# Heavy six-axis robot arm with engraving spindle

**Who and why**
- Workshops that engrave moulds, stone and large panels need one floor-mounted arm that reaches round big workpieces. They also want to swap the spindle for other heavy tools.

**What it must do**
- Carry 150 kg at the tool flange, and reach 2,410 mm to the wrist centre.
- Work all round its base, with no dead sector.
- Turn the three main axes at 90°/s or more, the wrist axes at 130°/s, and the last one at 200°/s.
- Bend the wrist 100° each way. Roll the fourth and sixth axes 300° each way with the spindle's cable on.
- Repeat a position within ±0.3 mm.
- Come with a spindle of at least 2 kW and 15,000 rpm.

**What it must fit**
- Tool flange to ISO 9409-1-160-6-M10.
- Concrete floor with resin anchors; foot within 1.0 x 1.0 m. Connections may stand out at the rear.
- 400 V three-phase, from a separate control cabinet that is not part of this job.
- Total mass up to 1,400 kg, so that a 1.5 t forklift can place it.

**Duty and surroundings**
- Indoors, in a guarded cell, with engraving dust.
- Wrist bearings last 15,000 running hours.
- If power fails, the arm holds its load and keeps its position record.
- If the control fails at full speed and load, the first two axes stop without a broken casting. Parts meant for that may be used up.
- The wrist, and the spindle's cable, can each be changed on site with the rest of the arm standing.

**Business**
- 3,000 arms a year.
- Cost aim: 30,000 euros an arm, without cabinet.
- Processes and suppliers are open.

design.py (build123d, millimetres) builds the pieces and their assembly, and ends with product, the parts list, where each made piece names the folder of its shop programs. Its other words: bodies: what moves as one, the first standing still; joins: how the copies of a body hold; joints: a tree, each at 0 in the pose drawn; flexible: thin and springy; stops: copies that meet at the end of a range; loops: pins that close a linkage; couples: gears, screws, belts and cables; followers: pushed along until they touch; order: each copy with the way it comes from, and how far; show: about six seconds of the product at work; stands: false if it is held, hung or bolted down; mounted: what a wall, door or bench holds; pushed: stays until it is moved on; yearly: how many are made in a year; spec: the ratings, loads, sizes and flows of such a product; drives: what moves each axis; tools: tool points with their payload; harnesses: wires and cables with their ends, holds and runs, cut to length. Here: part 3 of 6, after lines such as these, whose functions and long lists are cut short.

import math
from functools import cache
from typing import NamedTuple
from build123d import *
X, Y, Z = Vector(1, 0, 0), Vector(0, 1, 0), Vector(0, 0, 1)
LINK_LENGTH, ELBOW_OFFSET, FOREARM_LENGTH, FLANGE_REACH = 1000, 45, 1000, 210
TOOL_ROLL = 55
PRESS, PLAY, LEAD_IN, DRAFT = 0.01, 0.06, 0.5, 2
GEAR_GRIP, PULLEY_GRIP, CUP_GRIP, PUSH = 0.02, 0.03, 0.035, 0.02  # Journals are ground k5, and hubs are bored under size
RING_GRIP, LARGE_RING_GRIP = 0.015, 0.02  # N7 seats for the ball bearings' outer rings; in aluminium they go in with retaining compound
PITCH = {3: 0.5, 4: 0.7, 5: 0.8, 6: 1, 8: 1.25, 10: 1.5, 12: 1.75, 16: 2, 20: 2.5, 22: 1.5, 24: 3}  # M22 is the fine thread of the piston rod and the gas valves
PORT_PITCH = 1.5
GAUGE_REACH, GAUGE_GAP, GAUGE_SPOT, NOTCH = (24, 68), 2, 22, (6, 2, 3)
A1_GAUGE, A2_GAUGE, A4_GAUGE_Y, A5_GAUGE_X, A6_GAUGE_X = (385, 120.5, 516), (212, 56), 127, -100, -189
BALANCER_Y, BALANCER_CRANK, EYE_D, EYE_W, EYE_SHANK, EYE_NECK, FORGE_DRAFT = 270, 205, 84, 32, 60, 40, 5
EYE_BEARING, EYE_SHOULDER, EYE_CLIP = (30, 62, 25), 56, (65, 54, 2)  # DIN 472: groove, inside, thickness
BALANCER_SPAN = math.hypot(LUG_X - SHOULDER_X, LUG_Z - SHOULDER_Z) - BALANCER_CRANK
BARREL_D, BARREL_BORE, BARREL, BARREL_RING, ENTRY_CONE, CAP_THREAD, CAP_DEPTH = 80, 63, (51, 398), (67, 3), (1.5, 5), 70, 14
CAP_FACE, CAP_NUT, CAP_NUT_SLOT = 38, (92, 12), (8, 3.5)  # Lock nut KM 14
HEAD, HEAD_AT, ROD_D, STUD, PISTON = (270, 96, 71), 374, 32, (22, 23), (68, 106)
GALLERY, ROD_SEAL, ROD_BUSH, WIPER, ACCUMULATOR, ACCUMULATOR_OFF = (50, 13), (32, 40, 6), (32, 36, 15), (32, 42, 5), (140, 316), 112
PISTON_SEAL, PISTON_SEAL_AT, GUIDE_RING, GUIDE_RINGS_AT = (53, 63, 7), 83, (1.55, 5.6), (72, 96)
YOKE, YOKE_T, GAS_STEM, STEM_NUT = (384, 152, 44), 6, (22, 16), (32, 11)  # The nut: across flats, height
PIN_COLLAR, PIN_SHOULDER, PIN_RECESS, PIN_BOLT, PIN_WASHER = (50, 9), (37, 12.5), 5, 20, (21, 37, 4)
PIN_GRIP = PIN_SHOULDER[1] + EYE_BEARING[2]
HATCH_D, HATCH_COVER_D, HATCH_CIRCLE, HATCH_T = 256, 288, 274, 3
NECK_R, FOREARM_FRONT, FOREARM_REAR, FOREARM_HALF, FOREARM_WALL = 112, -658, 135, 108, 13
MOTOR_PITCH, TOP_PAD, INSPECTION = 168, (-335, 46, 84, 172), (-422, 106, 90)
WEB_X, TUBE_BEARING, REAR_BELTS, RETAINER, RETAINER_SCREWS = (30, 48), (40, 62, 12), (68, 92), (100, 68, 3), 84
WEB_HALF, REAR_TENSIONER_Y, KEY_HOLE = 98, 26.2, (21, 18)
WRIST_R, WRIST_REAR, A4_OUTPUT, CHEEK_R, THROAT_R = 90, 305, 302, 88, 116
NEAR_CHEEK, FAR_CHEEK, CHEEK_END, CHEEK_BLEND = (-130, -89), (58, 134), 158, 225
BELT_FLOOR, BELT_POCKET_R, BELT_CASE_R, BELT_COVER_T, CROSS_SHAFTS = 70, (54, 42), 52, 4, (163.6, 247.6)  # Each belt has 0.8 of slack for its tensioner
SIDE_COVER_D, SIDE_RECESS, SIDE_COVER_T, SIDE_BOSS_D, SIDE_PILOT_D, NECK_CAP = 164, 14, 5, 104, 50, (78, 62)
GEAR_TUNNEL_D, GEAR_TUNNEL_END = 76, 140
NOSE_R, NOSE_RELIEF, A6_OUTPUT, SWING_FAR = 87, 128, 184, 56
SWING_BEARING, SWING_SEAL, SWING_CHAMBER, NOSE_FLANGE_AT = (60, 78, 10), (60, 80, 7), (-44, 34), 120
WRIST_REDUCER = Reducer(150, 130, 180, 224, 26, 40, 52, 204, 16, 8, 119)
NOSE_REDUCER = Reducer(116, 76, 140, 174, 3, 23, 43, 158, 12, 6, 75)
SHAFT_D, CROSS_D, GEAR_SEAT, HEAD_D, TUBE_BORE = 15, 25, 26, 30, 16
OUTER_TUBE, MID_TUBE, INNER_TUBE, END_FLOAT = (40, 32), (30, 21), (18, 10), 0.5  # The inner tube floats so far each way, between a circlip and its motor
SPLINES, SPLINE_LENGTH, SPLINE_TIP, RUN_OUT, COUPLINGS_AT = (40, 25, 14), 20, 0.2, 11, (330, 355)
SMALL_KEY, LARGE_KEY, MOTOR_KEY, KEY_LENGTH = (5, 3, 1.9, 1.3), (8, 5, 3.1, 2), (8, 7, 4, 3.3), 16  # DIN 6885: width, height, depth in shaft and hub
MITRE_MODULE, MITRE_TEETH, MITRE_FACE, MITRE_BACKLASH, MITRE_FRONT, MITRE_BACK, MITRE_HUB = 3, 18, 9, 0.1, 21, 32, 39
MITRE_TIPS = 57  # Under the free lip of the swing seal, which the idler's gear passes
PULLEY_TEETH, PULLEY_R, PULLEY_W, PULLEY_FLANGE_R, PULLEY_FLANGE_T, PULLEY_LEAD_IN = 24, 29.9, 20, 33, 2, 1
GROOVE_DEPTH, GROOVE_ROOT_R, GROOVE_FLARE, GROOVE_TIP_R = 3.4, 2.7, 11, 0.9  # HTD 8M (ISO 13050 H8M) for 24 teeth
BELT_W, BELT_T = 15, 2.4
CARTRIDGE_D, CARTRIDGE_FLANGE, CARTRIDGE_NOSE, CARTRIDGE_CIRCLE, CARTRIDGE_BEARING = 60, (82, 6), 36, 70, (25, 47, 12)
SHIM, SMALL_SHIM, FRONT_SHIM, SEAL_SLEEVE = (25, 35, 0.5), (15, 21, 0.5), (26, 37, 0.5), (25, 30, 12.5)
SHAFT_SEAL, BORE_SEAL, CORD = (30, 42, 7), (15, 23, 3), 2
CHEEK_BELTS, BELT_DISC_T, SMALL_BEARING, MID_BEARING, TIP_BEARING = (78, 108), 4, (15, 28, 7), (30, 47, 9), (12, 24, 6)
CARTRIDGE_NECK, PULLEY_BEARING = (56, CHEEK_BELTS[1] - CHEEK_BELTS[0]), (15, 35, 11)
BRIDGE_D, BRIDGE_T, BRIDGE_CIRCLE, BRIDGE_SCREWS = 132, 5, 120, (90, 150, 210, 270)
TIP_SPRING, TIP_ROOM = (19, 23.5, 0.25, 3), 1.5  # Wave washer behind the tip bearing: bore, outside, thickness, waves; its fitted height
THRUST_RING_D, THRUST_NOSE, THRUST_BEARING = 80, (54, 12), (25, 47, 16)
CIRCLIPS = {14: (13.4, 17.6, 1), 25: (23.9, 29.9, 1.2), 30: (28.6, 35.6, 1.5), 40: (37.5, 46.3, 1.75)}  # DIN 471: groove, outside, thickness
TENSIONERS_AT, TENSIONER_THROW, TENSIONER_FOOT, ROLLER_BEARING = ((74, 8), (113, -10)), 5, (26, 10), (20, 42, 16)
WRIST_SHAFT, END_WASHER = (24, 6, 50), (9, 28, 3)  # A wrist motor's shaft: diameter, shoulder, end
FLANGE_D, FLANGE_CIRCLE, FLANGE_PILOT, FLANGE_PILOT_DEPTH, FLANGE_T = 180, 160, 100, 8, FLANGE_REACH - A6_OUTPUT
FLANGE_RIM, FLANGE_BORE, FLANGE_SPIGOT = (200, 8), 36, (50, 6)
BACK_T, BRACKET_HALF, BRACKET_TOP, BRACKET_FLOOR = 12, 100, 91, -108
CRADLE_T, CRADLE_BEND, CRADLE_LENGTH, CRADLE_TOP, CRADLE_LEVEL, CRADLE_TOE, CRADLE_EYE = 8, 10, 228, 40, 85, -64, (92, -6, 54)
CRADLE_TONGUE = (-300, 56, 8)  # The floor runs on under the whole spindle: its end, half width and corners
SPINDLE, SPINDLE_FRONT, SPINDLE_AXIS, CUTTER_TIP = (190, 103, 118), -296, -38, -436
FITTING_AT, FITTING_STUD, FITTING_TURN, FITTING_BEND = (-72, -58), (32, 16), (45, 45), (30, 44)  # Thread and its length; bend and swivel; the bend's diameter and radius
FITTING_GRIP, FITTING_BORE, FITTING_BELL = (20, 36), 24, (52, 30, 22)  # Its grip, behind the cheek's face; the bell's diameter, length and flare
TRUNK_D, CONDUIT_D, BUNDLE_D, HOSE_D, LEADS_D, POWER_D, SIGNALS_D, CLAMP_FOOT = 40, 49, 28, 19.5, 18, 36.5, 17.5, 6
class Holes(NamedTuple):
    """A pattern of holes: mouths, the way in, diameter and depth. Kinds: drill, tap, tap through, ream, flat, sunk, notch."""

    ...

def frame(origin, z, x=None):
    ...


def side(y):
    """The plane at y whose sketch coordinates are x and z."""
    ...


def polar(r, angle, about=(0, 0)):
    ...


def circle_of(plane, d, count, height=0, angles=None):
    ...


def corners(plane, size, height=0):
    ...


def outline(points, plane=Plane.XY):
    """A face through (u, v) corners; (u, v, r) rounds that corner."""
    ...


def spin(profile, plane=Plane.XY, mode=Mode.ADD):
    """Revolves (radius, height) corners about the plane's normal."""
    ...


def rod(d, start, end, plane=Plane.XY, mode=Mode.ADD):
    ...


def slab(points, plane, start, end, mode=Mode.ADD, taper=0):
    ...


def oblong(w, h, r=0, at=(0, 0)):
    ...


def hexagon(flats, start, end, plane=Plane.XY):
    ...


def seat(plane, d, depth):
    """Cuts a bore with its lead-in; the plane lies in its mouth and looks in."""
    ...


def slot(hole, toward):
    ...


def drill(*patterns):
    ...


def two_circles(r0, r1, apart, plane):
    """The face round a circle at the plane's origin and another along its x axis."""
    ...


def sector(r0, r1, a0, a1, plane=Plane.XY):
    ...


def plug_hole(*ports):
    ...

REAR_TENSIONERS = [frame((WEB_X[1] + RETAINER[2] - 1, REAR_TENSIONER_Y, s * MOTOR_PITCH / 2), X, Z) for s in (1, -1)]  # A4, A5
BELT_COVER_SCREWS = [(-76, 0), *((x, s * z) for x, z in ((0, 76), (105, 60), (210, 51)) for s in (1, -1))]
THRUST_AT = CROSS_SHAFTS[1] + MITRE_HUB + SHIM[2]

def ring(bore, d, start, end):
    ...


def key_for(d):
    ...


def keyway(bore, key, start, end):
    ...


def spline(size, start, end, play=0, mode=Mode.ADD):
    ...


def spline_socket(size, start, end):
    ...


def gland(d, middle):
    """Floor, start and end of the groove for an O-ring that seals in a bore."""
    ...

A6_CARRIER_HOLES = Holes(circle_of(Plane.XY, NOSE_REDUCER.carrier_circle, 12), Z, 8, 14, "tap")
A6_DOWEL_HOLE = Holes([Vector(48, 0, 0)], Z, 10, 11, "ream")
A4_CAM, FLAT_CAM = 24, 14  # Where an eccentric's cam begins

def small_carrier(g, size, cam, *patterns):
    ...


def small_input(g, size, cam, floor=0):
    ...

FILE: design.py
def make_a6_carrier():
    return small_carrier(NOSE_REDUCER, SPLINES[2], FLAT_CAM, A6_CARRIER_HOLES, A6_DOWEL_HOLE, Holes([Vector()], Z, FLANGE_SPIGOT[0], FLANGE_SPIGOT[1] + 1))


def make_a4_eccentric():
    return small_input(WRIST_REDUCER, SPLINES[0], A4_CAM)


def make_a5_eccentric():
    """Its socket is blind: the A5 shaft floats between that floor and the bridge's shoulder."""
    return small_input(WRIST_REDUCER, SPLINES[2], FLAT_CAM, floor=5)


def make_a6_eccentric():
    return small_input(NOSE_REDUCER, SPLINES[2], FLAT_CAM)


# ---------------------------------------------------------------- Wrist train
# Each mitre gear is located in the wrist by its own bearings, and a chosen shim behind it sets the mesh. Three splined tubes that stay in the forearm
# plug onto the wrist's shafts, and slide there as the arm warms.


class Shaft(NamedTuple):
    """Along z. steps: diameter and end of each length; keys: the middle of each keyseat; splines, sockets: size, start and end of outer and inner teeth;
    clip: size and start of a circlip; seats: diameter and depth of the bores in its front; tapped: for a belt disc."""

    start: float
    steps: tuple
    bore: float = 0
    keys: tuple = ()
    splines: tuple = ()
    sockets: tuple = ()
    clip: tuple = ()
    seats: tuple = ()
    tapped: bool = False

    @property
    def end(self):
        return self.steps[-1][1]

    @property
    def lengths(self):
        """Diameter, start and end of each step."""
        return [(d, start, end) for (d, end), start in zip(self.steps, (self.start, *(end for _, end in self.steps)))]

    @property
    def profile(self):
        """Its outside, with a lead-in at both ends and a cone before each journal."""
        points = [(d / 2, z) for d, *ends in self.lengths for z in ends]
        for k in range(1, len(points) - 1, 2):
            (r0, z), (r1, _) = points[k : k + 2]
            if abs(r1 - r0) < 0.7:
                points[k + (r1 < r0)] = min(r0, r1), z + math.copysign(1, r0 - r1)
        (first, _), (last, _) = points[0], points[-1]
        return [(first - LEAD_IN, self.start), (first, self.start + LEAD_IN), *points[1:-1], (last, self.end - LEAD_IN), (last - LEAD_IN, self.end)]

    @property
    def groove(self):
        floor, _, t = CIRCLIPS[self.clip[0]]
        return floor, self.clip[1] - 0.05, self.clip[1] + t + 0.05

    @property
    def reliefs(self):
        """Chip rooms behind the inner teeth."""
        return [(size + 0.4, *((end, end + 4) if start == self.start else (start - 4, start))) for size, start, end in self.sockets]

    @property
    def necks(self):
        """Room for the hob behind the outer teeth."""
        return [(size - 4.6, *((end, end + RUN_OUT) if start == self.start else (start - RUN_OUT, start))) for size, start, end in self.splines]

    @property
    def end_hole(self):
        return Holes([Z * self.end], -Z, 6, 14, "tap")

    def size_at(self, z):
        return round(next(d for d, end in self.steps if z < end))


GEAR_KEY, PULLEY_KEY, HEAD_AT_GEAR, GEAR_SEAT_END = (MITRE_FRONT + MITRE_HUB) / 2, PULLEY_W / 2 - 1, MITRE_FRONT - 2, MITRE_HUB - 1
FRONT_BEARING_AT = MITRE_HUB + SHIM[2]
SLEEVE_AT = FRONT_BEARING_AT + CARTRIDGE_BEARING[2]
REAR_BEARING_AT = SLEEVE_AT + SEAL_SLEEVE[2]
CARTRIDGE_END = REAR_BEARING_AT + CARTRIDGE_BEARING[2]
COLLAR_AT, THRUST_END = CROSS_SHAFTS[1] + MITRE_FRONT - 13, THRUST_AT + THRUST_BEARING[2] + SEAL_SLEEVE[2]
TUBE_PULLEYS_AT = [FOREARM_LENGTH + x for x in REAR_BELTS]
OUTER_SPLINE, OUTER_BOSS = (1, 11), (52, 2)  # Of the outer tube's pulley, which holds the bearing that carries the rear A5 belt
MID_BEARING_END = PULLEY_W + OUTER_BOSS[1]
MID_BEARING_AT = MID_BEARING_END - MID_BEARING[2]
A5_SPLINE_AT, A6_SPLINE_AT = NEAR_CHEEK[1] + WRIST_REDUCER.end - SPLINE_LENGTH, A6_OUTPUT - NOSE_REDUCER.end
A5_HUB_AT, PULLEY_BEARING_AT = CHEEK_BELTS[0] + PULLEY_W + 1, CHEEK_BELTS[1] + PULLEY_W - PULLEY_BEARING[2]
INNER_END = FOREARM_LENGTH + FOREARM_REAR - WRIST_SHAFT[1] - END_FLOAT


def plug_spline(size, mouth, before=0):
    """Outer teeth for the socket that begins at mouth."""
    return size, mouth - before, mouth + SPLINE_LENGTH - 1


def geared(end, at=0):
    """Steps of a shaft that carries a large mitre gear against its head."""
    return (GEAR_SEAT + PRESS, at + GEAR_SEAT_END), (CROSS_D + PRESS, end)


def cross_shaft(belt):
    return Shaft(HEAD_AT_GEAR, ((HEAD_D, MITRE_FRONT), *geared(belt + PULLEY_W - 0.2)), keys=(GEAR_KEY, belt + PULLEY_KEY), tapped=True)


A5_PLUG, A6_PLUG, NOSE_PLUG = plug_spline(SPLINES[1], COUPLINGS_AT[0]), plug_spline(SPLINES[2], COUPLINGS_AT[1], 5), plug_spline(SPLINES[2], A6_SPLINE_AT)
LARGE_TIPS, MIDDLE_TIPS, SMALL_TIPS = (size - SPLINE_TIP for size in SPLINES)
SHAFTS = {
    "outer tube": Shaft(COUPLINGS_AT[0], ((LARGE_TIPS, COUPLINGS_AT[0] + 26), (OUTER_TUBE[0] + PRESS, TUBE_PULLEYS_AT[0]), (LARGE_TIPS, TUBE_PULLEYS_AT[0] + OUTER_SPLINE[1])), OUTER_TUBE[1],
                        splines=((SPLINES[0], COUPLINGS_AT[0], COUPLINGS_AT[0] + SPLINE_LENGTH + 2), (SPLINES[0], *(TUBE_PULLEYS_AT[0] + z for z in OUTER_SPLINE))),
                        clip=(40, FOREARM_LENGTH + WEB_X[1] - TUBE_BEARING[2] - CIRCLIPS[40][2])),
    "middle tube": Shaft(COUPLINGS_AT[0], ((MID_TUBE[0] + PRESS, TUBE_PULLEYS_AT[1] + PULLEY_W),), MID_TUBE[1], (TUBE_PULLEYS_AT[1] + PULLEY_KEY,),
                         sockets=((SPLINES[1], COUPLINGS_AT[0], COUPLINGS_AT[0] + SPLINE_LENGTH),), clip=(30, TUBE_PULLEYS_AT[0] + MID_BEARING_AT - CIRCLIPS[30][2])),
    "inner tube": Shaft(COUPLINGS_AT[1], ((INNER_TUBE[0], INNER_END),), INNER_TUBE[1],
                        sockets=((SPLINES[2], COUPLINGS_AT[1], COUPLINGS_AT[1] + SPLINE_LENGTH), (SPLINES[2], INNER_END - SPLINE_LENGTH, INNER_END))),
    "a5 pinion tube": Shaft(COLLAR_AT, ((SMALL_BEARING[1] + 6, CROSS_SHAFTS[1] + MITRE_FRONT - FRONT_SHIM[2]), *geared(THRUST_END + 4, CROSS_SHAFTS[1]), (MIDDLE_TIPS, A5_PLUG[2])), TUBE_BORE, (CROSS_SHAFTS[1] + GEAR_KEY,), (A5_PLUG,),
                            clip=(25, THRUST_END + SHIM[2]), seats=((SMALL_BEARING[1] - RING_GRIP, SMALL_BEARING[2]), (BORE_SEAL[1], SMALL_BEARING[2] + BORE_SEAL[2] + 0.5))),
    "a6 pinion shaft": Shaft(GEAR_TUNNEL_END - TIP_BEARING[2] + 0.5, ((TIP_BEARING[0] + PRESS, GEAR_TUNNEL_END), (SHAFT_D - 0.4, CROSS_SHAFTS[0] + MITRE_FRONT - 1), (SHAFT_D + PRESS, CROSS_SHAFTS[0] + FRONT_BEARING_AT),
                                                                      (19, COLLAR_AT), (SHAFT_D + PRESS, COLLAR_AT + 13), (SMALL_TIPS, A6_PLUG[2])),
                             keys=(CROSS_SHAFTS[0] + GEAR_KEY,), splines=(A6_PLUG,), clip=(14, COUPLINGS_AT[1] - END_FLOAT - CIRCLIPS[14][2])),
    "idler tube": Shaft(HEAD_AT_GEAR - BORE_SEAL[2], ((HEAD_D, MITRE_FRONT), *geared(CHEEK_BELTS[0] + PULLEY_W - 1.5)), TUBE_BORE, (GEAR_KEY, CHEEK_BELTS[0] + PULLEY_KEY), seats=(BORE_SEAL[1:],)),
    "short cross shaft": cross_shaft(CHEEK_BELTS[0]),
    "long cross shaft": cross_shaft(CHEEK_BELTS[1]),
    "a5 shaft": Shaft(A5_SPLINE_AT, ((SMALL_TIPS, A5_SPLINE_AT + 27), (SHAFT_D + PRESS, PULLEY_BEARING_AT - 1)), keys=(A5_HUB_AT + KEY_LENGTH / 2 - 0.5,),
                      splines=((SPLINES[2], A5_SPLINE_AT, A5_SPLINE_AT + SPLINE_LENGTH + 2),)),
    "a6 shaft": Shaft(HEAD_AT_GEAR, ((HEAD_D, MITRE_FRONT), *geared(CARTRIDGE_END + 4), (SMALL_TIPS, NOSE_PLUG[2])), keys=(GEAR_KEY,), splines=(NOSE_PLUG,), clip=(25, CARTRIDGE_END + SHIM[2])),
}


def stepped_shaft(s):
    with BuildPart() as part:
        spin([(s.bore / 2, s.start), *s.profile, (s.bore / 2, s.end)])
        for size, start, end in s.splines:
            with BuildPart(mode=Mode.SUBTRACT):
                rod(size + 1, start, end)
                spline(size, start, end, mode=Mode.SUBTRACT)
        for d, start, end in s.necks:
            add(ring(d, d + 6, start, end), mode=Mode.SUBTRACT)
        for socket, relief in zip(s.sockets, s.reliefs):
            spline_socket(*socket)
            rod(*relief, mode=Mode.SUBTRACT)
        for d, depth in s.seats:
            rod(d, s.start, s.start + depth, mode=Mode.SUBTRACT)
        if s.tapped:
            drill(s.end_hole)
        if s.clip:
            add(ring(s.groove[0], s.clip[0] + 1, *s.groove[1:]), mode=Mode.SUBTRACT)
        for z in s.keys:
            width, height, depth, _ = key_for(s.size_at(z))
            with BuildSketch(Plane.YZ.offset(s.size_at(z) / 2 - depth)):
                with Locations((0, z)):
                    SlotOverall(KEY_LENGTH, width, rotation=90)
            extrude(amount=height, mode=Mode.SUBTRACT)
    return part.part


def make_outer_tube():
    return stepped_shaft(SHAFTS["outer tube"])


def make_middle_tube():
    return stepped_shaft(SHAFTS["middle tube"])


def make_inner_tube():
    return stepped_shaft(SHAFTS["inner tube"])


def make_a5_pinion_tube():
    return stepped_shaft(SHAFTS["a5 pinion tube"])


def make_a6_pinion_shaft():
    return stepped_shaft(SHAFTS["a6 pinion shaft"])


def make_idler_tube():
    return stepped_shaft(SHAFTS["idler tube"])


def make_short_cross_shaft():
    return stepped_shaft(SHAFTS["short cross shaft"])


def make_long_cross_shaft():
    return stepped_shaft(SHAFTS["long cross shaft"])


def make_a5_shaft():
    return stepped_shaft(SHAFTS["a5 shaft"])


def make_a6_shaft():
    return stepped_shaft(SHAFTS["a6 shaft"])


def parallel_key(size):
    with BuildPart() as part:
        with BuildSketch(Plane.YZ):
            SlotOverall(KEY_LENGTH - 0.2, size[0], rotation=90)
        extrude(amount=size[1])
    return part.part


class Pulley(NamedTuple):
    """Its flange begins at z = 0. hub: diameter and length under the flange; bores: diameter and end of each, from the hub on; boss: diameter and length over the teeth."""

    hub: tuple
    bores: tuple
    key: tuple = ()
    boss: tuple = (0, 0)
    spline: tuple = ()

    @property
    def profile(self):
        (boss, height), flange = self.boss, PULLEY_FLANGE_T
        under = [(self.hub[0] / 2, -self.hub[1]), (self.hub[0] / 2, 0), (PULLEY_FLANGE_R, 0), (PULLEY_FLANGE_R, flange)]
        return [*under, (PULLEY_R, flange), (PULLEY_R, PULLEY_W - PULLEY_LEAD_IN), (PULLEY_R - PULLEY_LEAD_IN, PULLEY_W), *[(boss / 2, PULLEY_W), (boss / 2, PULLEY_W + height)] * bool(boss)]

    @property
    def inside(self):
        start = self.profile[0][1]
        points = [(d / 2, z) for (d, end), begin in zip(self.bores, (start, *(end for _, end in self.bores))) for z in (begin, end)]
        (first, _), (last, end) = points[0], points[-1]
        return [(first + LEAD_IN, start), (first, start + LEAD_IN), *points[1:-1], (last, end - LEAD_IN), (last + LEAD_IN, end)]


def motor_pulley(belt):
    """It faces the other way, and an end screw clamps it against the shoulder of its motor's shaft."""
    d, shoulder, length = WRIST_SHAFT
    flange = FOREARM_REAR - belt - PULLEY_W
    hub, floor = (d + 16, flange - shoulder), length - flange + 0.5
    if floor < PULLEY_W:
        return Pulley(hub, ((d, floor), (END_WASHER[1] + 2, PULLEY_W)), MOTOR_KEY)
    return Pulley(hub, ((d, floor),), MOTOR_KEY, (hub[0], floor - PULLEY_W))


PULLEYS = {
    "cross pulley": Pulley((31, 2), ((CROSS_D - PULLEY_GRIP, PULLEY_W),), LARGE_KEY),
    "a5 pulley": Pulley((31, CHEEK_BELTS[1] - A5_HUB_AT), ((SHAFT_D - PULLEY_GRIP, PULLEY_W - PULLEY_BEARING[2] - 1), (PULLEY_BEARING[1] - 5, PULLEY_W - PULLEY_BEARING[2]),
                                                           (PULLEY_BEARING[1] - RING_GRIP, PULLEY_W)), SMALL_KEY),
    "middle pulley": Pulley((33.5, REAR_BELTS[1] - REAR_BELTS[0] - MID_BEARING_END), ((MID_TUBE[0] - PULLEY_GRIP, PULLEY_W),), LARGE_KEY),
    "outer pulley": Pulley((49, REAR_BELTS[0] - WEB_X[1]), ((OUTER_TUBE[0] - PULLEY_GRIP, OUTER_SPLINE[0]), (SPLINES[0] - 4, OUTER_SPLINE[1]), (OUTER_TUBE[0], MID_BEARING_AT), (MID_BEARING[1] - LARGE_RING_GRIP, MID_BEARING_END)),
                           boss=OUTER_BOSS, spline=(SPLINES[0], *OUTER_SPLINE)),
    "a4 motor pulley": motor_pulley(REAR_BELTS[0]),
    "a5 motor pulley": motor_pulley(REAR_BELTS[1]),
    "tension pulley": Pulley((48, 2), ((ROLLER_BEARING[1] - LARGE_RING_GRIP, PULLEY_FLANGE_T + ROLLER_BEARING[2]), (ROLLER_BEARING[1] - 5, PULLEY_W))),
}


def groove_edges(inset=0):
    """One groove about the x axis, from land to land: tip radius, flared flank, root radius, flank, tip radius. inset moves it off the metal."""
    root, along, across = Vector(PULLEY_R - GROOVE_DEPTH + GROOVE_ROOT_R, 0), Vector(polar(1, GROOVE_FLARE)), Vector(polar(1, GROOVE_FLARE + 90))
    beside = root + across * (GROOVE_ROOT_R + GROOVE_TIP_R)
    tip = beside + along * (math.sqrt((PULLEY_R - GROOVE_TIP_R) ** 2 - beside.dot(across) ** 2) - beside.dot(along))
    upper = [tip + v.normalized() * (GROOVE_TIP_R + inset) for v in (tip, tip.normalized() - across, -across)] + [root + across * (GROOVE_ROOT_R - inset)]
    lower = [Vector(p.X, -p.Y) for p in upper[::-1]]
    return [Edge.make_three_point_arc(*upper[:3]), Edge.make_line(*upper[2:]), Edge.make_three_point_arc(upper[3], root - X * (GROOVE_ROOT_R - inset), lower[0]),
            Edge.make_line(*lower[:2]), Edge.make_three_point_arc(*lower[1:])]


def toothed_pulley(p):
    edges = groove_edges()
    first, last = edges[0] @ 0, edges[-1] @ 1
    groove = Face(Wire([*edges, *Wire.make_polygon([last, last * 1.1, first * 1.1, first], close=False).edges()]))
    with BuildPart() as part:
        spin(p.profile + p.inside[::-1], Plane.XY.rotated((0, 0, 180 / PULLEY_TEETH)))
        with BuildSketch(Plane.XY.offset(PULLEY_FLANGE_T)):
            with PolarLocations(0, PULLEY_TEETH):
                add(groove)
        extrude(amount=PULLEY_W, mode=Mode.SUBTRACT)
        if p.key:
            keyway(round(p.bores[0][0]), p.key, p.inside[0][1], p.inside[-1][1])
        if p.spline:
            spline_socket(*p.spline)
    return part.part


def make_cross_pulley():
    return toothed_pulley(PULLEYS["cross pulley"])


def make_a5_pulley():
    return toothed_pulley(PULLEYS["a5 pulley"])


def make_middle_pulley():
    return toothed_pulley(PULLEYS["middle pulley"])


def make_outer_pulley():
    return toothed_pulley(PULLEYS["outer pulley"])


def make_a4_motor_pulley():
    return toothed_pulley(PULLEYS["a4 motor pulley"])


def make_a5_motor_pulley():
    return toothed_pulley(PULLEYS["a5 motor pulley"])


def make_tension_pulley():
    return toothed_pulley(PULLEYS["tension pulley"])


BELT_DISC_HOLE = Holes([Z * BELT_DISC_T], -Z, 6.6, BELT_DISC_T, "sunk")


def make_belt_disc():
    """A pulley's second flange, which comes off for a change of belt."""
    with BuildPart() as part:
        rod(2 * PULLEY_FLANGE_R, 0, BELT_DISC_T)
        drill(BELT_DISC_HOLE)
    return part.part


TENSIONER_H = TENSIONER_FOOT[1] + ROLLER_BEARING[2] - 1
TENSIONER_HOLES = [Holes([Vector(s * TENSIONER_THROW, 0, TENSIONER_H)], -Z, d, TENSIONER_H) for s, d in ((1, 6.6), (-1, 4))]  # For the screw and for a pin key


def make_tension_eccentric():
    (foot, shoulder), r = TENSIONER_FOOT, (ROLLER_BEARING[0] + PRESS) / 2
    with BuildPart() as part:
        spin([(0, 0), (foot / 2, 0), (foot / 2, shoulder), (r, shoulder), (r, TENSIONER_H - LEAD_IN), (r - LEAD_IN, TENSIONER_H), (0, TENSIONER_H)])
        drill(*TENSIONER_HOLES)
    return part.part


REAR_LIFTS = [x + PULLEY_FLANGE_T - TENSIONER_FOOT[1] - REAR_TENSIONERS[0].origin.X for x in REAR_BELTS]


def make_tension_spacer():
    return ring(6.6, 20, 0, CHEEK_BELTS[1] - CHEEK_BELTS[0])


def rear_spacer(lift):
    return ring(6.6, KEY_HOLE[1] - 2 * PLAY, 0, lift)


def belt(centres, tensioner=None):
    """A toothed tensioner presses one strand outward."""
    with BuildPart() as part:
        for r, mode in ((PULLEY_R + BELT_T, Mode.ADD), (PULLEY_R + 0.02, Mode.SUBTRACT)):
            face = two_circles(r, r, centres, Plane.XY)
            if tensioner:
                face = Face(Wire.make_polygon([(0, 0), (centres, 0), (tensioner[0] - TENSIONER_THROW, -tensioner[1])]).offset_2d(r))
            extrude(Pos(Z=(PULLEY_W - BELT_W) / 2 + 1) * face, BELT_W, dir=Z, mode=mode)
    return part.part


def make_motor_belt():
    return belt(MOTOR_PITCH, (MOTOR_PITCH / 2, REAR_TENSIONER_Y))


def make_a6_belt():
    return belt(CROSS_SHAFTS[0], TENSIONERS_AT[0])


def make_a5_belt():
    return belt(CROSS_SHAFTS[1], TENSIONERS_AT[1])


MITRE_CONE = MITRE_MODULE * MITRE_TEETH / 2**0.5


def on_back_cone(height):
    """Radius and distance from the apex, at a height above the pitch line."""
    return (MITRE_CONE + height) / 2**0.5, (MITRE_CONE - height) / 2**0.5


def mitre_flank(height):
    """A point of a tooth gap's involute flank, as seen from the apex on the plane z = 1."""
    involute = lambda a: math.tan(a) - a
    pressure = math.radians(20)
    rolled = math.acos(min(MITRE_CONE * math.cos(pressure) / (MITRE_CONE + height), 1))
    half_gap = 2**0.5 * ((math.pi * MITRE_MODULE + MITRE_BACKLASH) / 4 / MITRE_CONE - involute(pressure) + involute(rolled))
    r, z = on_back_cone(height)
    return Vector(r * math.cos(half_gap) / z, r * math.sin(half_gap) / z, 1)


def mitre_blank():
    (r, z), small, tips = on_back_cone(MITRE_MODULE), 1 - MITRE_FACE / MITRE_CONE, MITRE_TIPS / 2
    return [(0, MITRE_FRONT), ((r + z) * small - MITRE_FRONT, MITRE_FRONT), (r * small, z * small), (tips, z * tips / r), (tips, r + z - tips),
            (r + z - MITRE_BACK, MITRE_BACK), (20, MITRE_BACK), (20, MITRE_HUB), (0, MITRE_HUB)]


def mitre_gear(bore):
    flank = [mitre_flank(MITRE_MODULE * k / 4) for k in range(-5, 6)]
    gaps = []
    for z in (16, MITRE_BACK - 0.5):
        a, b = ([Vector(p.X, s * p.Y, 1) * z for p in flank] for s in (1, -1))
        gaps.append(Wire([Edge.make_spline(a), Edge.make_line(a[-1], b[-1]), Edge.make_spline(b[::-1]), Edge.make_line(b[0], a[0])]))
    gap = Solid.make_loft(gaps, ruled=True)
    with BuildPart() as part:
        spin(mitre_blank(), Plane.XY.rotated((0, 0, 180 / MITRE_TEETH)))
        add([Rot(0, 0, k * 360 / MITRE_TEETH) * gap for k in range(MITRE_TEETH)], mode=Mode.SUBTRACT)
        for plane in (Plane.XY.offset(MITRE_FRONT), frame(Z * MITRE_HUB, -Z)):
            seat(plane, bore - GEAR_GRIP, (MITRE_HUB - MITRE_FRONT) / 2)
        keyway(bore, key_for(bore), MITRE_FRONT, MITRE_HUB)
    return part.part


def make_small_bore_mitre():
    return mitre_gear(SHAFT_D)


def make_large_bore_mitre():
    return mitre_gear(GEAR_SEAT)


CARTRIDGE_RING_AT, THRUST_RING_AT = 62, 8
THRUST_RING_W = round(A4_OUTPUT - THRUST_AT - 0.12, 2)


def cartridge_holes(flange):
    return Holes(circle_of(Plane.XY, CARTRIDGE_CIRCLE, 4, flange + CARTRIDGE_FLANGE[1]), -Z, 4.5, CARTRIDGE_FLANGE[1], "sunk")


def cartridge(flange, neck=0):
    """Two bearings with a lip seal between them. Its nose is also the journal of the swing bearing. A neck carries the rear bearing out to the A5 belt."""
    r, waist, (d, t), bore = (CARTRIDGE_D + PRESS) / 2, SHAFT_SEAL[1] / 2, CARTRIDGE_FLANGE, CARTRIDGE_BEARING[1] - RING_GRIP
    with BuildPart() as part:
        spin([(waist, CARTRIDGE_NOSE), (r - 1, CARTRIDGE_NOSE), (r, CARTRIDGE_NOSE + 2.5), (r, flange), (d / 2, flange), (d / 2, flange + t), (waist, flange + t)])
        if neck:
            add(ring(2 * waist, CARTRIDGE_NECK[0], flange + t, CARTRIDGE_END + neck))
        seat(Plane.XY.offset(CARTRIDGE_NOSE), bore, SLEEVE_AT - CARTRIDGE_NOSE)
        seat(frame(Z * (CARTRIDGE_END + neck), -Z), bore, CARTRIDGE_BEARING[2])
        if flange + t > CARTRIDGE_END:
            rod(CARTRIDGE_D - 8, CARTRIDGE_END, flange + t, mode=Mode.SUBTRACT)
        floor, start, end = gland(CARTRIDGE_D, CARTRIDGE_RING_AT)
        add(ring(floor, d, start, end), mode=Mode.SUBTRACT)
        drill(cartridge_holes(flange))
    return part.part


def make_cartridge():
    return cartridge(BELT_FLOOR)


def make_long_cartridge():
    return cartridge(BELT_FLOOR, CARTRIDGE_NECK[1])


BRIDGE_HOLES = Holes(circle_of(Plane.XY, BRIDGE_CIRCLE, 0, BRIDGE_T, BRIDGE_SCREWS), -Z, 4.5, BRIDGE_T, "sunk")
STUB_R, STUB_END, BRIDGE_R = (PULLEY_BEARING[0] - PUSH) / 2, PULLEY_BEARING_AT + BRIDGE_T - FAR_CHEEK[1], (BRIDGE_D - PLAY) / 2
BRIDGE_PROFILE = [(STUB_R - LEAD_IN, STUB_END), (STUB_R, STUB_END + LEAD_IN), (STUB_R, STUB_END + PULLEY_BEARING[2]), (10, STUB_END + PULLEY_BEARING[2]), (10, 0),
                  (BRIDGE_R - LEAD_IN, 0), (BRIDGE_R, LEAD_IN), (BRIDGE_R, BRIDGE_T)]


def make_pulley_bridge():
    """Lies in a pilot under the belt cover. Its stub carries the bearing inside the A5 pulley, in the plane of the belt."""
    with BuildPart() as part:
        spin([(0, STUB_END), *BRIDGE_PROFILE, (0, BRIDGE_T)])
        drill(BRIDGE_HOLES)
    return part.part


def make_nose_cartridge():
    return cartridge(NOSE_FLANGE_AT)


def make_thrust_ring():
    """Holds bearing and seal behind the A5 pinion, and bears on the A4 carrier."""
    r, waist, length, (nose, reach) = THRUST_RING_D / 2 - 0.01, SHAFT_SEAL[1] / 2, THRUST_RING_W, THRUST_NOSE
    with BuildPart() as part:
        spin([(waist, 0), (r - 1, 0), (r, 1), (r, length), (nose / 2, length), (nose / 2, length + reach), (waist, length + reach)])
        seat(Plane.XY, THRUST_BEARING[1] - RING_GRIP, THRUST_BEARING[2])
        floor, start, end = gland(THRUST_RING_D, THRUST_RING_AT)
        add(ring(floor, THRUST_RING_D + 1, start, end), mode=Mode.SUBTRACT)
    return part.part


def make_bearing_retainer():
    return flat_piece(outline(oblong(*RETAINER[:2], 33)), RETAINER[2], ([(0, 0)], 56), ([(s * RETAINER_SCREWS / 2, 0) for s in (1, -1)], 6.6))


def circlip(size):
    floor, d, t = CIRCLIPS[size]
    with BuildPart() as part:
        extrude(sector(floor / 2, d / 2, 12, 348), t, dir=Z)
    return part.part


def bearing_ring(size, outer):
    bore, d, width = size
    split_at = (bore + d) / 2 + 0.2
    return ring(split_at + 0.1, d, 0, width) if outer else ring(bore, split_at, 0, width)


def tip_bearing_ring(outer):
    """Its outer ring floats, and only the balls hold it endwise."""
    bore, d, width = TIP_BEARING
    gap, pitch_d = PLAY / 2 * outer, (bore + d) / 2
    with BuildPart() as part:
        add(bearing_ring(TIP_BEARING, outer))
        add(ring(pitch_d - 1, pitch_d + width / 2 + 2 * gap, width / 4 - gap, 3 * width / 4 + gap), mode=Mode.SUBTRACT if outer else Mode.ADD)
    return part.part


def sleeve(size, play=0):
    return ring(size[0] + play, size[1], 0, size[2])


def make_tip_spring():
    bore, d, t, waves = TIP_SPRING
    rise = (TIP_ROOM + 0.2 - t) / 2
    rims = [Edge.make_spline([Vector(*polar(size / 2, a), rise * (1 + math.cos(math.radians(waves * a))) - 0.1) for a in range(0, 360, 10)], periodic=True) for size in (bore, d)]
    with BuildPart() as part:
        add(Solid.extrude(Face.make_surface_from_curves(*rims), Z * t))
    return part.part


def make_bore_seal():
    r, outer, width = BORE_SEAL[0] / 2, BORE_SEAL[1] / 2 + 0.1, BORE_SEAL[2]
    with BuildPart() as part:
        spin([(r - 0.3, 0.4), (r + 0.8, 0), (r + 1.8, 1.6), (outer - 1.2, 0), (outer, 0), (outer, width), (r + 0.8, width)])
    return part.part


# ---------------------------------------------------------------- Wrist covers, caps and tool flange

SIDE_COVER_HOLES = Holes(circle_of(Plane.XY, WRIST_REDUCER.carrier_circle, 16, SIDE_COVER_T), -Z, 9, SIDE_COVER_T)
SIDE_PILOT = NEAR_CHEEK[0] + SIDE_RECESS - NEAR_CHEEK[1] - 4
SIDE_COVER = [(18, SIDE_PILOT), (SIDE_PILOT_D / 2 - 1, SIDE_PILOT), (SIDE_PILOT_D / 2 - PLAY / 2, SIDE_PILOT + 1), (SIDE_PILOT_D / 2 - PLAY / 2, 0), (SIDE_COVER_D / 2, 0),
              (SIDE_COVER_D / 2, SIDE_COVER_T), (SIDE_BOSS_D / 2, SIDE_COVER_T), (SIDE_BOSS_D / 2, SIDE_RECESS), (SIDE_BOSS_D / 2 - 2, SIDE_RECESS + 2), (0, SIDE_RECESS + 2), (0, SIDE_PILOT + 6), (18, SIDE_PILOT + 6)]


def make_side_cover():
    with BuildPart() as part:
        spin(SIDE_COVER)
        drill(SIDE_COVER_HOLES)
    return part.part


def flat_piece(face, thickness, *patterns):
    with BuildPart() as part:
        extrude(face, thickness, dir=Z)
        drill(*(Holes([Vector(p) for p in at], Z, d, thickness) for at, d in patterns))
    return part.part


def make_belt_cover():
    return flat_piece(two_circles(CHEEK_R - 2, BELT_CASE_R - 1, CROSS_SHAFTS[1], Plane.XY), BELT_COVER_T, (BELT_COVER_SCREWS, 6.6))


def make_hatch_cover():
    return flat_piece(Face(Wire.make_circle(HATCH_COVER_D / 2 + 1)), HATCH_T, (circle_of(Plane.XY, HATCH_CIRCLE, 6), 6.6))


def sealing_cap(d, bore):
    """The bore squeezes its rib by a fifth of the wall."""
    with BuildPart() as part:
        spin([(0, -3), (d / 2, -3, 2), (d / 2, 0), (bore / 2, 0), (bore / 2, 4), (bore / 2 + 0.8, 5), (bore / 2 + 0.8, 7), (bore / 2 - 1, 10), (bore / 2 - 3, 10), (bore / 2 - 3, 0), (0, 0)])
    return part.part


def make_neck_cap():
    return sealing_cap(*NECK_CAP)


def make_inspection_cap():
    return sealing_cap(*INSPECTION[1:])


FLANGE_DOWEL = Holes([A6_DOWEL_HOLE.at[0].rotate(Axis.Z, 90) - Z * FLANGE_T], Z, 10 + PUSH, 11)  # The carrier's dowel lies in a slot
FLANGE_HOLES = {
    "tool": Holes(circle_of(Plane.XY, FLANGE_CIRCLE, 6), -Z, 10, 16, "tap"),
    "dowel": Holes([Vector(FLANGE_CIRCLE / 2, 0, 0)], -Z, 10, 11, "ream"),
    "screws": Holes(circle_of(Plane.XY, NOSE_REDUCER.carrier_circle, 12, -FLANGE_PILOT_DEPTH), -Z, 9, FLANGE_T - FLANGE_PILOT_DEPTH),
    "heads": Holes(circle_of(Plane.XY, NOSE_REDUCER.carrier_circle, 12, -FLANGE_PILOT_DEPTH), -Z, 15, 9, "flat"),
    "A6 notch": Holes([Vector(*polar(FLANGE_D / 2, 90 + TOOL_ROLL), -A6_GAUGE_X - FLANGE_REACH)], Vector(polar(-1, 90 + TOOL_ROLL)), *NOTCH[1:], "notch"),
}
SPIGOT_R, SPIGOT_END = (FLANGE_SPIGOT[0] - PUSH) / 2, -FLANGE_T - FLANGE_SPIGOT[1]

FLANGE_PROFILE = [(SPIGOT_R - LEAD_IN, SPIGOT_END), (SPIGOT_R, SPIGOT_END + LEAD_IN), (SPIGOT_R, -FLANGE_T), (FLANGE_D / 2, -FLANGE_T), (FLANGE_D / 2, -FLANGE_RIM[1]),
                  (FLANGE_RIM[0] / 2, -FLANGE_RIM[1]), (FLANGE_RIM[0] / 2, -1), (FLANGE_RIM[0] / 2 - 1, 0)]


def make_tool_flange():
    with BuildPart() as part:
        spin([(FLANGE_BORE / 2, SPIGOT_END), *FLANGE_PROFILE, (FLANGE_BORE / 2, 0)])
        seat(frame((0, 0, 0), -Z), FLANGE_PILOT, FLANGE_PILOT_DEPTH)
        drill(*FLANGE_HOLES.values())
        slot(FLANGE_DOWEL, -FLANGE_T * Z)
    return part.part


# ---------------------------------------------------------------- Spindle and its bracket

FLANGE_FACE = frame((0, 0, 0), -X, Z)
CRADLE_BED = BRACKET_FLOOR + CRADLE_T
SPINDLE_HOLES = Holes(corners(frame((SPINDLE_FRONT + 122, 0, CRADLE_BED), Z), (100, 70)), Z, 8, 15, "tap")
FITTING_SEAT = frame((FITTING_AT[0], -BRACKET_HALF, FITTING_AT[1]), -Y, Rot(0, 90 - FITTING_TURN[1], 0).x_axis.direction)
FITTING_HOLE = Holes([FITTING_SEAT.origin], Y, FITTING_STUD[0] + 1, CRADLE_T)
FITTING_HEX, FITTING_NUT = (38, 7), (36, 6)  # Across flats, height
FITTING_KNEE = Axis((FITTING_BEND[1], 0, FITTING_HEX[1]), Y)
FITTING_MOUTH = Plane(Pos(FITTING_KNEE.position) * Rot(0, FITTING_TURN[0], 0) * Pos(-FITTING_BEND[1], 0, FITTING_BELL[1]))
CENTRING_SEAT, CENTRING_BORE = 95, 85
CENTRING_PROFILE = [(FLANGE_PILOT / 2 - 1, 1 - FLANGE_PILOT_DEPTH), ((FLANGE_PILOT - PUSH) / 2, 2 - FLANGE_PILOT_DEPTH), ((FLANGE_PILOT - PUSH) / 2, 0),
                    (CENTRING_SEAT / 2 + CUP_GRIP, 0), (CENTRING_SEAT / 2 + CUP_GRIP, BACK_T - 2), (CENTRING_SEAT / 2 - LEAD_IN, BACK_T - 1)]
SPINDLE_LEAD = Vector(SPINDLE_FRONT + SPINDLE[0], 8, CRADLE_BED + SPINDLE[2] + 16)
GLAND_HOLE = Holes([SPINDLE_LEAD], -X, 16, 8, "tap through", PORT_PITCH)


def make_back_plate():
    wide = BRACKET_HALF + 3
    shape = outline([(BRACKET_TOP, wide, 45), (BRACKET_FLOOR - 3, wide, 20), (BRACKET_FLOOR - 3, -wide, 20), (BRACKET_TOP, -wide, 45)])
    return flat_piece(shape, BACK_T, (FLANGE_HOLES["tool"].at, 11), (FLANGE_HOLES["dowel"].at, 10), ([(0, 0)], CENTRING_SEAT))


def make_centring_ring():
    """The bracket's spigot for the 100 H8 bore of ISO 9409-1"""
    with BuildPart() as part:
        spin([(CENTRING_BORE / 2, CENTRING_PROFILE[0][1]), *CENTRING_PROFILE, (CENTRING_BORE / 2, CENTRING_PROFILE[-1][1])])
    return part.part


def cradle_tongue():
    (end, half, r), root, wide = CRADLE_TONGUE, -BACK_T - CRADLE_LENGTH, BRACKET_HALF - CRADLE_T - CRADLE_BEND
    return [(root, wide), (end, half, r), (end, -half, r), (root, -wide)]


def make_cradle():
    back, front = -BACK_T, -BACK_T - CRADLE_LENGTH
    with BuildPart() as part:
        for inset, mode in ((0, Mode.ADD), (CRADLE_T, Mode.SUBTRACT)):
            half, floor, r = BRACKET_HALF - inset, BRACKET_FLOOR + inset, CRADLE_BEND + CRADLE_T - inset
            slab([(-half, CRADLE_TOP), (-half, floor, r), (half, floor, r), (half, CRADLE_TOP)], Plane.YZ, front, back, mode)
        slab([(back - CRADLE_LEVEL, CRADLE_TOP), (front, CRADLE_TOP), (front, CRADLE_TOE)], side(0), -BRACKET_HALF, BRACKET_HALF, Mode.SUBTRACT)
        rod(CRADLE_EYE[2], -BRACKET_HALF, BRACKET_HALF, frame((back - CRADLE_EYE[0], 0, CRADLE_EYE[1]), Y), Mode.SUBTRACT)
        slab(cradle_tongue(), Plane.XY, BRACKET_FLOOR, CRADLE_BED)
        drill(Holes(SPINDLE_HOLES.at, -Z, 9, CRADLE_T), FITTING_HOLE)
    return part.part


SPINDLE_LINE = frame((SPINDLE_FRONT, 0, SPINDLE_AXIS), -X)


def make_spindle():
    length, width, height = SPINDLE
    rear, top = SPINDLE_FRONT + length, CRADLE_BED + height
    with BuildPart() as part:
        slab(oblong(width, height, 6, (0, CRADLE_BED + height / 2)), Plane.YZ, SPINDLE_FRONT, rear)
        slab(oblong(width - 8, height - 12, 12, (0, CRADLE_BED + height / 2)), Plane.YZ, rear, rear + 28)
        slab(oblong(58, 34, 5, (0, top + 15)), Plane.YZ, rear - 86, rear)
        spin([(0, 0), (49, 0), (47, 30, 2), (40, 30), (40, 52, 3), (0, 52)], SPINDLE_LINE)
        for p in corners(SPINDLE_LINE, (82, 82)):
            rod(10, 0, 6, frame(p, -X))
        rod(30, -170, 52, SPINDLE_LINE, Mode.SUBTRACT)
        rod(52, -140, -30, SPINDLE_LINE, Mode.SUBTRACT)
        slab(oblong(50, 26, 2, (0, top + 16)), Plane.YZ, rear - 82, rear - GLAND_HOLE.depth, Mode.SUBTRACT)
        drill(SPINDLE_HOLES, GLAND_HOLE)
    return part.part


def make_spindle_shaft():
    """With its ER32 collet nut and an engraving cutter."""
    tip = SPINDLE_FRONT - CUTTER_TIP
    with BuildPart() as part:
        r = 15 - PLAY / 2
        spin([(0, -169), (r, -169), (r, -139.9), (25, -139.9), (25, -30.1), (r, -30.1), (r, 54), (20, 54), (20, 74), (25, 74), (25, 96), (20, 101), (5, 101), (5, tip - 8), (0.2, tip), (0, tip)], SPINDLE_LINE)
    return part.part


def make_hose_fitting():
    """An elbow that hangs from the cradle's cheek. Its inner end grips the hose's ribs, and its bell keeps the hose from kinking."""
    (stud_d, stud_length), (d, length, flare), r, bore = FITTING_STUD, FITTING_BELL, FITTING_BEND[0] / 2, FITTING_BORE / 2
    section = lambda radius: Face(Wire.make_circle(radius, Plane.XY.offset(FITTING_HEX[1])))
    throat = -math.sqrt(flare**2 - (bore + flare - d / 2 + 1) ** 2)
    with BuildPart() as part:
        rod(stud_d, -stud_length, 0)
        rod(stud_d - 4, -FITTING_GRIP[1], -stud_length)
        hexagon(FITTING_HEX[0], 0, FITTING_HEX[1])
        revolve(section(r), FITTING_KNEE, FITTING_TURN[0])
        spin([(0, -length), (r + 3, -length), (r + 3, -22, 30), (d / 2, -7, 6), (d / 2, 0), (0, 0)], FITTING_MOUTH)
        rod(HOSE_D, -FITTING_GRIP[1], -FITTING_GRIP[0], mode=Mode.SUBTRACT)
        rod(FITTING_BORE, -FITTING_GRIP[0], FITTING_HEX[1], mode=Mode.SUBTRACT)
        revolve(section(bore), FITTING_KNEE, FITTING_TURN[0], mode=Mode.SUBTRACT)
        spin([(0, -length), (bore, -length), (bore, throat + flare, flare), (d, throat + flare), (0, d)], FITTING_MOUTH, Mode.SUBTRACT)
    return part.part


def make_fitting_nut():
    with BuildPart() as part:
        hexagon(FITTING_NUT[0], 0, FITTING_NUT[1])
        rod(FITTING_STUD[0], 0, FITTING_NUT[1], mode=Mode.SUBTRACT)
    return part.part


def make_cable_gland():
    with BuildPart() as part:
        spin([(0, -8), (8, -8), (8, 0), (7.6, 0), (7.6, 5.5), (10.6, 5.5), (10.6, 19), (7.6, 25), (0, 25)])
        slab([polar(10.95, a) for a in range(0, 360, 60)], Plane.XY, 0, 3.5)
        rod(8.5, -8, 25, mode=Mode.SUBTRACT)
    return part.part


# ---------------------------------------------------------------- Balancer


def stud(d, shoulder, length):
    """Corners of a threaded end with its relief, from the shoulder to the tip."""
    way, pitch = math.copysign(1, length), PITCH.get(d, 2)
    root = d / 2 - 0.7 * pitch
    return [(root, shoulder), (root, shoulder + way * 2 * pitch), (d / 2, shoulder + way * 2 * pitch), (d / 2, shoulder + length - way * 0.7 * pitch), (root, shoulder + length)]


CAP_HOLES = Holes([Vector(0, 26, BARREL[0] + CAP_DEPTH)], -Z, 8, BARREL[0] + CAP_DEPTH - CAP_FACE, "tap through")  # For the breather
BREATHER_SEAT = Holes([Vector(0, 26, CAP_FACE - 3)], Z, 14, 5, "flat")
EYE_HOLE = Holes([Z * EYE_SHANK], -Z, STUD[0], EYE_SHANK - EYE_SHOULDER / 2, "tap through", PITCH[STUD[0]])
EYE_SEAT = (frame(Y * EYE_W / 2, -Y), EYE_BEARING[1] - LARGE_RING_GRIP, (EYE_W + EYE_BEARING[2]) / 2)
EYE_BLANK = EYE_SHANK + 3.8
EYE_GROOVE = (EYE_CLIP[0], EYE_BEARING[2] / 2, EYE_BEARING[2] / 2 + EYE_CLIP[2] + 0.15)
ROD_SHOULDER, HEAD_TOP = round(BALANCER_SPAN, 2) - EYE_SHANK, HEAD_AT + HEAD[2]
ROD_SEAL_AT, WIPER_AT = BARREL[1] + GALLERY[1] + 3, HEAD_TOP - WIPER[2]
ROD_BUSH_AT, ROD_WAY, RING_SEAT = WIPER_AT - ROD_BUSH[2], ROD_D + 0.3, BARREL[1] - 0.8 * BARREL_RING[1]
PISTON_D = BARREL_BORE - 0.4
PISTON_GROOVES = [(PISTON_SEAL[0], PISTON_SEAL_AT - 0.2, PISTON_SEAL_AT + PISTON_SEAL[2] + 0.2), *((BARREL_BORE - PLAY - 2 * GUIDE_RING[0], z, z + GUIDE_RING[1]) for z in GUIDE_RINGS_AT)]
BARREL_MOUTH = [(BARREL_RING[0] / 2 + BARREL_RING[1], BARREL[1]), (BARREL_RING[0] / 2 + BARREL_RING[1], RING_SEAT), (BARREL_BORE / 2 + ENTRY_CONE[0], RING_SEAT), (BARREL_BORE / 2, RING_SEAT - ENTRY_CONE[1])]
HEAD_PORTS = [frame((x, y, BARREL[1] + 8), way) for x, y, way in ((HEAD[0] / 2, 0, X), (-HEAD[0] / 2, 0, -X), (-70, HEAD[1] / 2, Y))]  # Fill valve, bursting disc, gauge
ACCUMULATOR_PORTS = Holes([Vector(s * ACCUMULATOR_OFF, 0, HEAD_AT) for s in (1, -1)], Z, 20, 16, "tap", PORT_PITCH)
HEAD_OIL_HOLES = [*(holes for p, depth in zip(HEAD_PORTS, (HEAD[0] / 2 - 20, HEAD[0] / 2 - 20, HEAD[1] / 2 + 6)) for holes in (plug_hole(p), Holes([p.origin], -p.z_dir, 9, depth, "flat"))),
                  Holes(ACCUMULATOR_PORTS.at, Z, 10, BARREL[1] + 14 - HEAD_AT, "flat")]


def make_balancer_barrel():
    """It is screwed into the head against an O-ring, so that no weld pulls its honed bore. The piston goes in through the cone at that end."""
    with BuildPart() as part:
        add(ring(BARREL_BORE, BARREL_D, *BARREL))
        rod(CAP_THREAD, BARREL[0], BARREL[0] + CAP_DEPTH + 4, mode=Mode.SUBTRACT)
        spin([(0, BARREL[1]), *BARREL_MOUTH, (0, BARREL_MOUTH[-1][1])], mode=Mode.SUBTRACT)
    return part.part


def eye_forging(neck, end):
    """A round eye on a neck, parted in its middle plane."""
    with BuildPart() as part:
        with BuildSketch(side(0)) as sketch:
            Circle(EYE_D / 2)
            Rectangle(neck, end, align=(Align.CENTER, Align.MIN))
            fillet(sketch.vertices().filter_by_position(Axis.Y, 1, end - 1), 8)
        for half in (EYE_W / 2, -EYE_W / 2):
            extrude(sketch.sketch, half, taper=FORGE_DRAFT)
        fillet(part.faces().filter_by(Axis.Y).edges(), 2)
    return part.part


def eye_bore():
    """The bearing lies between a shoulder and a circlip."""
    rod(EYE_SHOULDER, -EYE_W / 2, EYE_W / 2, side(0), Mode.SUBTRACT)
    seat(*EYE_SEAT)
    rod(*EYE_GROOVE, frame((0, 0, 0), Y), Mode.SUBTRACT)


def cap_forging(stock=0):
    r, end, lean = CAP_THREAD / 2 + stock, BARREL[0] + CAP_DEPTH + stock / 2, math.tan(math.radians(FORGE_DRAFT))
    crest = CAP_FACE - CAP_THREAD / 2 * lean + 1
    with BuildPart() as part:
        rod(2 * r, crest - 1, end + r * lean + 1)
        slab([(0, crest), (2 * r, crest + 2 * r * lean), (2 * r, end - r * lean), (0, end + r * lean), (-2 * r, end - r * lean), (-2 * r, crest + 2 * r * lean)], Plane.YZ, -EYE_D, EYE_D, Mode.INTERSECT)
        add(eye_forging(EYE_NECK + 16, BARREL[0]))
    return part.part


def make_balancer_cap():
    """The rear eye, on the barrel's dry end. It has no shoulder: it is turned until the eye stands square to the head, 1 mm in or out at most, and locked by its nut."""
    with BuildPart() as part:
        add(cap_forging())
        (r, start), (root, end) = stud(CAP_THREAD, BARREL[0], CAP_DEPTH)[-2:]
        spin([(0, end), (root, end), (r + 1, start - 1), (r + 1, end + 10), (0, end + 10)], mode=Mode.SUBTRACT)
        eye_bore()
        drill(CAP_HOLES, BREATHER_SEAT)
    return part.part


def make_cap_nut():
    (d, t), (width, depth) = CAP_NUT, CAP_NUT_SLOT
    with BuildPart() as part:
        spin([(CAP_THREAD / 2, 0), (d / 2 - depth, 0), (d / 2, 2), (d / 2, t), (CAP_THREAD / 2, t)])
        with PolarLocations(d / 2, 4, 45):
            Box(2 * depth, width, 3 * t, mode=Mode.SUBTRACT)
    return part.part


def make_balancer_head():
    with BuildPart() as part:
        slab(oblong(*HEAD[:2], 12), Plane.XY, HEAD_AT, HEAD_TOP)
        for d, start, length in ((BARREL_D, HEAD_AT, BARREL[1] - HEAD_AT), (GALLERY[0], BARREL[1], GALLERY[1]), (ROD_WAY, HEAD_AT, HEAD[2]), (ROD_SEAL[1], ROD_SEAL_AT, ROD_SEAL[2] + 1)):
            rod(d, start, start + length, mode=Mode.SUBTRACT)
        seat(frame(Z * HEAD_TOP, -Z), *WIPER[1:])
        seat(frame(Z * WIPER_AT, -Z), *ROD_BUSH[1:])
        drill(ACCUMULATOR_PORTS, *HEAD_OIL_HOLES)
    return part.part


def make_piston_rod():
    """The cone at the piston's end leads it through wiper and seal."""
    r, (drop, length) = ROD_D / 2 - PLAY / 2, ENTRY_CONE
    with BuildPart() as part:
        spin([(0, PISTON[1] - STUD[1]), *stud(STUD[0], PISTON[1], -STUD[1])[::-1], (r - drop, PISTON[1]), (r, PISTON[1] + length), (r, ROD_SHOULDER), *stud(STUD[0], ROD_SHOULDER, STUD[1]), (0, ROD_SHOULDER + STUD[1])])
    return part.part


PISTON_HOLE = Holes([Z * PISTON[1]], -Z, STUD[0], STUD[1] + 3, "tap", PITCH[STUD[0]])  # Blind, so that no oil passes along the thread


def make_piston():
    with BuildPart() as part:
        rod(PISTON_D, *PISTON)
        drill(PISTON_HOLE)
        add([ring(floor, BARREL_BORE, start, end) for floor, start, end in PISTON_GROOVES], mode=Mode.SUBTRACT)
    return part.part


def u_cup(bore, d, width):
    """Its two lips open toward the oil."""
    r0, r1 = bore / 2, d / 2
    with BuildPart() as part:
        spin([(r0 + 0.1, 0), (r1 - 0.1, 0), (r1 - 0.1, width / 2), (r1 + 0.4, width - 0.6), (r1 - 1.2, width), ((r0 + r1) / 2, width / 2), (r0 + 1.2, width), (r0 - 0.4, width - 0.6), (r0 + 0.1, width / 2)])
    return part.part


def make_guide_ring():
    with BuildPart() as part:
        extrude(sector(PISTON_GROOVES[1][0] / 2, (BARREL_BORE - PLAY) / 2, 2, 358), GUIDE_RING[1] - 0.1, dir=Z)
    return part.part


def make_rod_bush():
    return ring(ROD_BUSH[0], ROD_BUSH[1] + 2 * CUP_GRIP, 0, ROD_BUSH[2])


def port_fitting(body, under=()):
    """A sealed M12x1.5 stud with its hexagon. body and under: corners above the hexagon and below the stud."""
    with BuildPart() as part:
        spin([*(under or [(0, -10)]), (6, -10), (6, 0), (body[0][0], 0), *body, (0, body[-1][1])])
        slab([polar(9.8, a) for a in range(0, 360, 60)], Plane.XY, 0, 8)
    return part.part


def make_fill_valve():
    return port_fitting([(7, 16), (10, 16), (10, 36, 2)])


def make_bursting_disc():
    return port_fitting([(7.5, 18, 1)])


def make_pressure_gauge():
    return port_fitting([(7, 12), (25, 12, 3), (25, 38, 1), (22, 38), (22, 36)])


def make_breather():
    with BuildPart() as part:
        spin([(0, -6), (4, -6), (4, 0), (4.8, 0), (4.8, 7, 1.5), (0, 7)])
        slab([polar(6.3, a) for a in range(0, 360, 60)], Plane.XY, 0, 4)
    return part.part


def make_accumulator_yoke():
    """Steadies the accumulators' free ends on the barrel."""
    stems = [(s * ACCUMULATOR_OFF, 0) for s in (1, -1)]
    return flat_piece(outline(oblong(*YOKE)), YOKE_T, ([(0, 0)], BARREL_D + 1), (stems, GAS_STEM[0] + 2))


def make_stem_nut():
    flats, height = STEM_NUT
    with BuildPart() as part:
        hexagon(flats, 0, height)
        spin([(GAS_STEM[0] / 2, 0), (flats / 2 - 0.5, 0), (flats / 2 + 3, 2), (flats / 2 + 3, height - 2), (flats / 2 - 0.5, height), (GAS_STEM[0] / 2, height)], mode=Mode.INTERSECT)
    return part.part


def make_rod_end():
    """It turns with rod and piston in the barrel, so it needs no clocking."""
    with BuildPart() as part:
        add(eye_forging(EYE_NECK, EYE_BLANK))
        split(bisect_by=Plane.XY.offset(EYE_SHANK), keep=Keep.BOTTOM)
        eye_bore()
        drill(EYE_HOLE)
    return part.part


def make_eye_circlip():
    groove, inside, t = EYE_CLIP
    with BuildPart() as part:
        extrude(sector(inside / 2, groove / 2, 15, 345), t, dir=Z)
    return part.part


PIN_RIM, PIN_JOURNAL = (PIN_COLLAR[0] - PUSH) / 2, (EYE_BEARING[0] - PUSH) / 2
PIN_PROFILE = [(PIN_RIM - LEAD_IN, 0), (PIN_RIM, LEAD_IN), (PIN_RIM, PIN_COLLAR[1]), (PIN_SHOULDER[0] / 2, PIN_COLLAR[1]), (PIN_SHOULDER[0] / 2, PIN_SHOULDER[1]),
               (PIN_JOURNAL, PIN_SHOULDER[1]), (PIN_JOURNAL, PIN_GRIP - 0.2 - LEAD_IN), (PIN_JOURNAL - LEAD_IN, PIN_GRIP - 0.2)]


def make_balancer_pin():
    """Its collar sits in a recess and takes the shear; a bolt through it clamps the bearing's inner ring to its shoulder."""
    with BuildPart() as part:
        spin([(PIN_WASHER[0] / 2, 0), *PIN_PROFILE, (PIN_WASHER[0] / 2, PIN_PROFILE[-1][1])])
    return part.part


def make_pin_washer():
    return ring(*PIN_WASHER[:2], 0, PIN_WASHER[2])


def make_accumulator():
    """The oil port is at its origin, and the capped gas valve at its other end."""
    (d, length), stem, wall = ACCUMULATOR, GAS_STEM[0] / 2, 6
    valve = [(stem, length), (stem, length + YOKE_T + GAS_STEM[1]), (stem - 3, length + YOKE_T + GAS_STEM[1]), (stem - 3, length + 36, 2), (0, length + 36)]
    with BuildPart() as part:
        spin([(5, -14), (10, -14), (10, 0), (21, 0), (21, 22), (d / 2, 36, 40), (d / 2, length, 16), *valve, (0, length - 16), (d / 2 - wall, length - 16, 30), (d / 2 - wall, 41, 34), (5, 26)])
    return part.part


# ---------------------------------------------------------------- Stops, gauges and the A1 drain


def buffer(size):
    d, height, thread, depth = size
    with BuildPart() as part:
        spin([(0, -depth), (thread / 2, -depth), (thread / 2, 0), (d / 2, 0), (d / 2 - 1, height, 4), (0, height)])
    return part.part
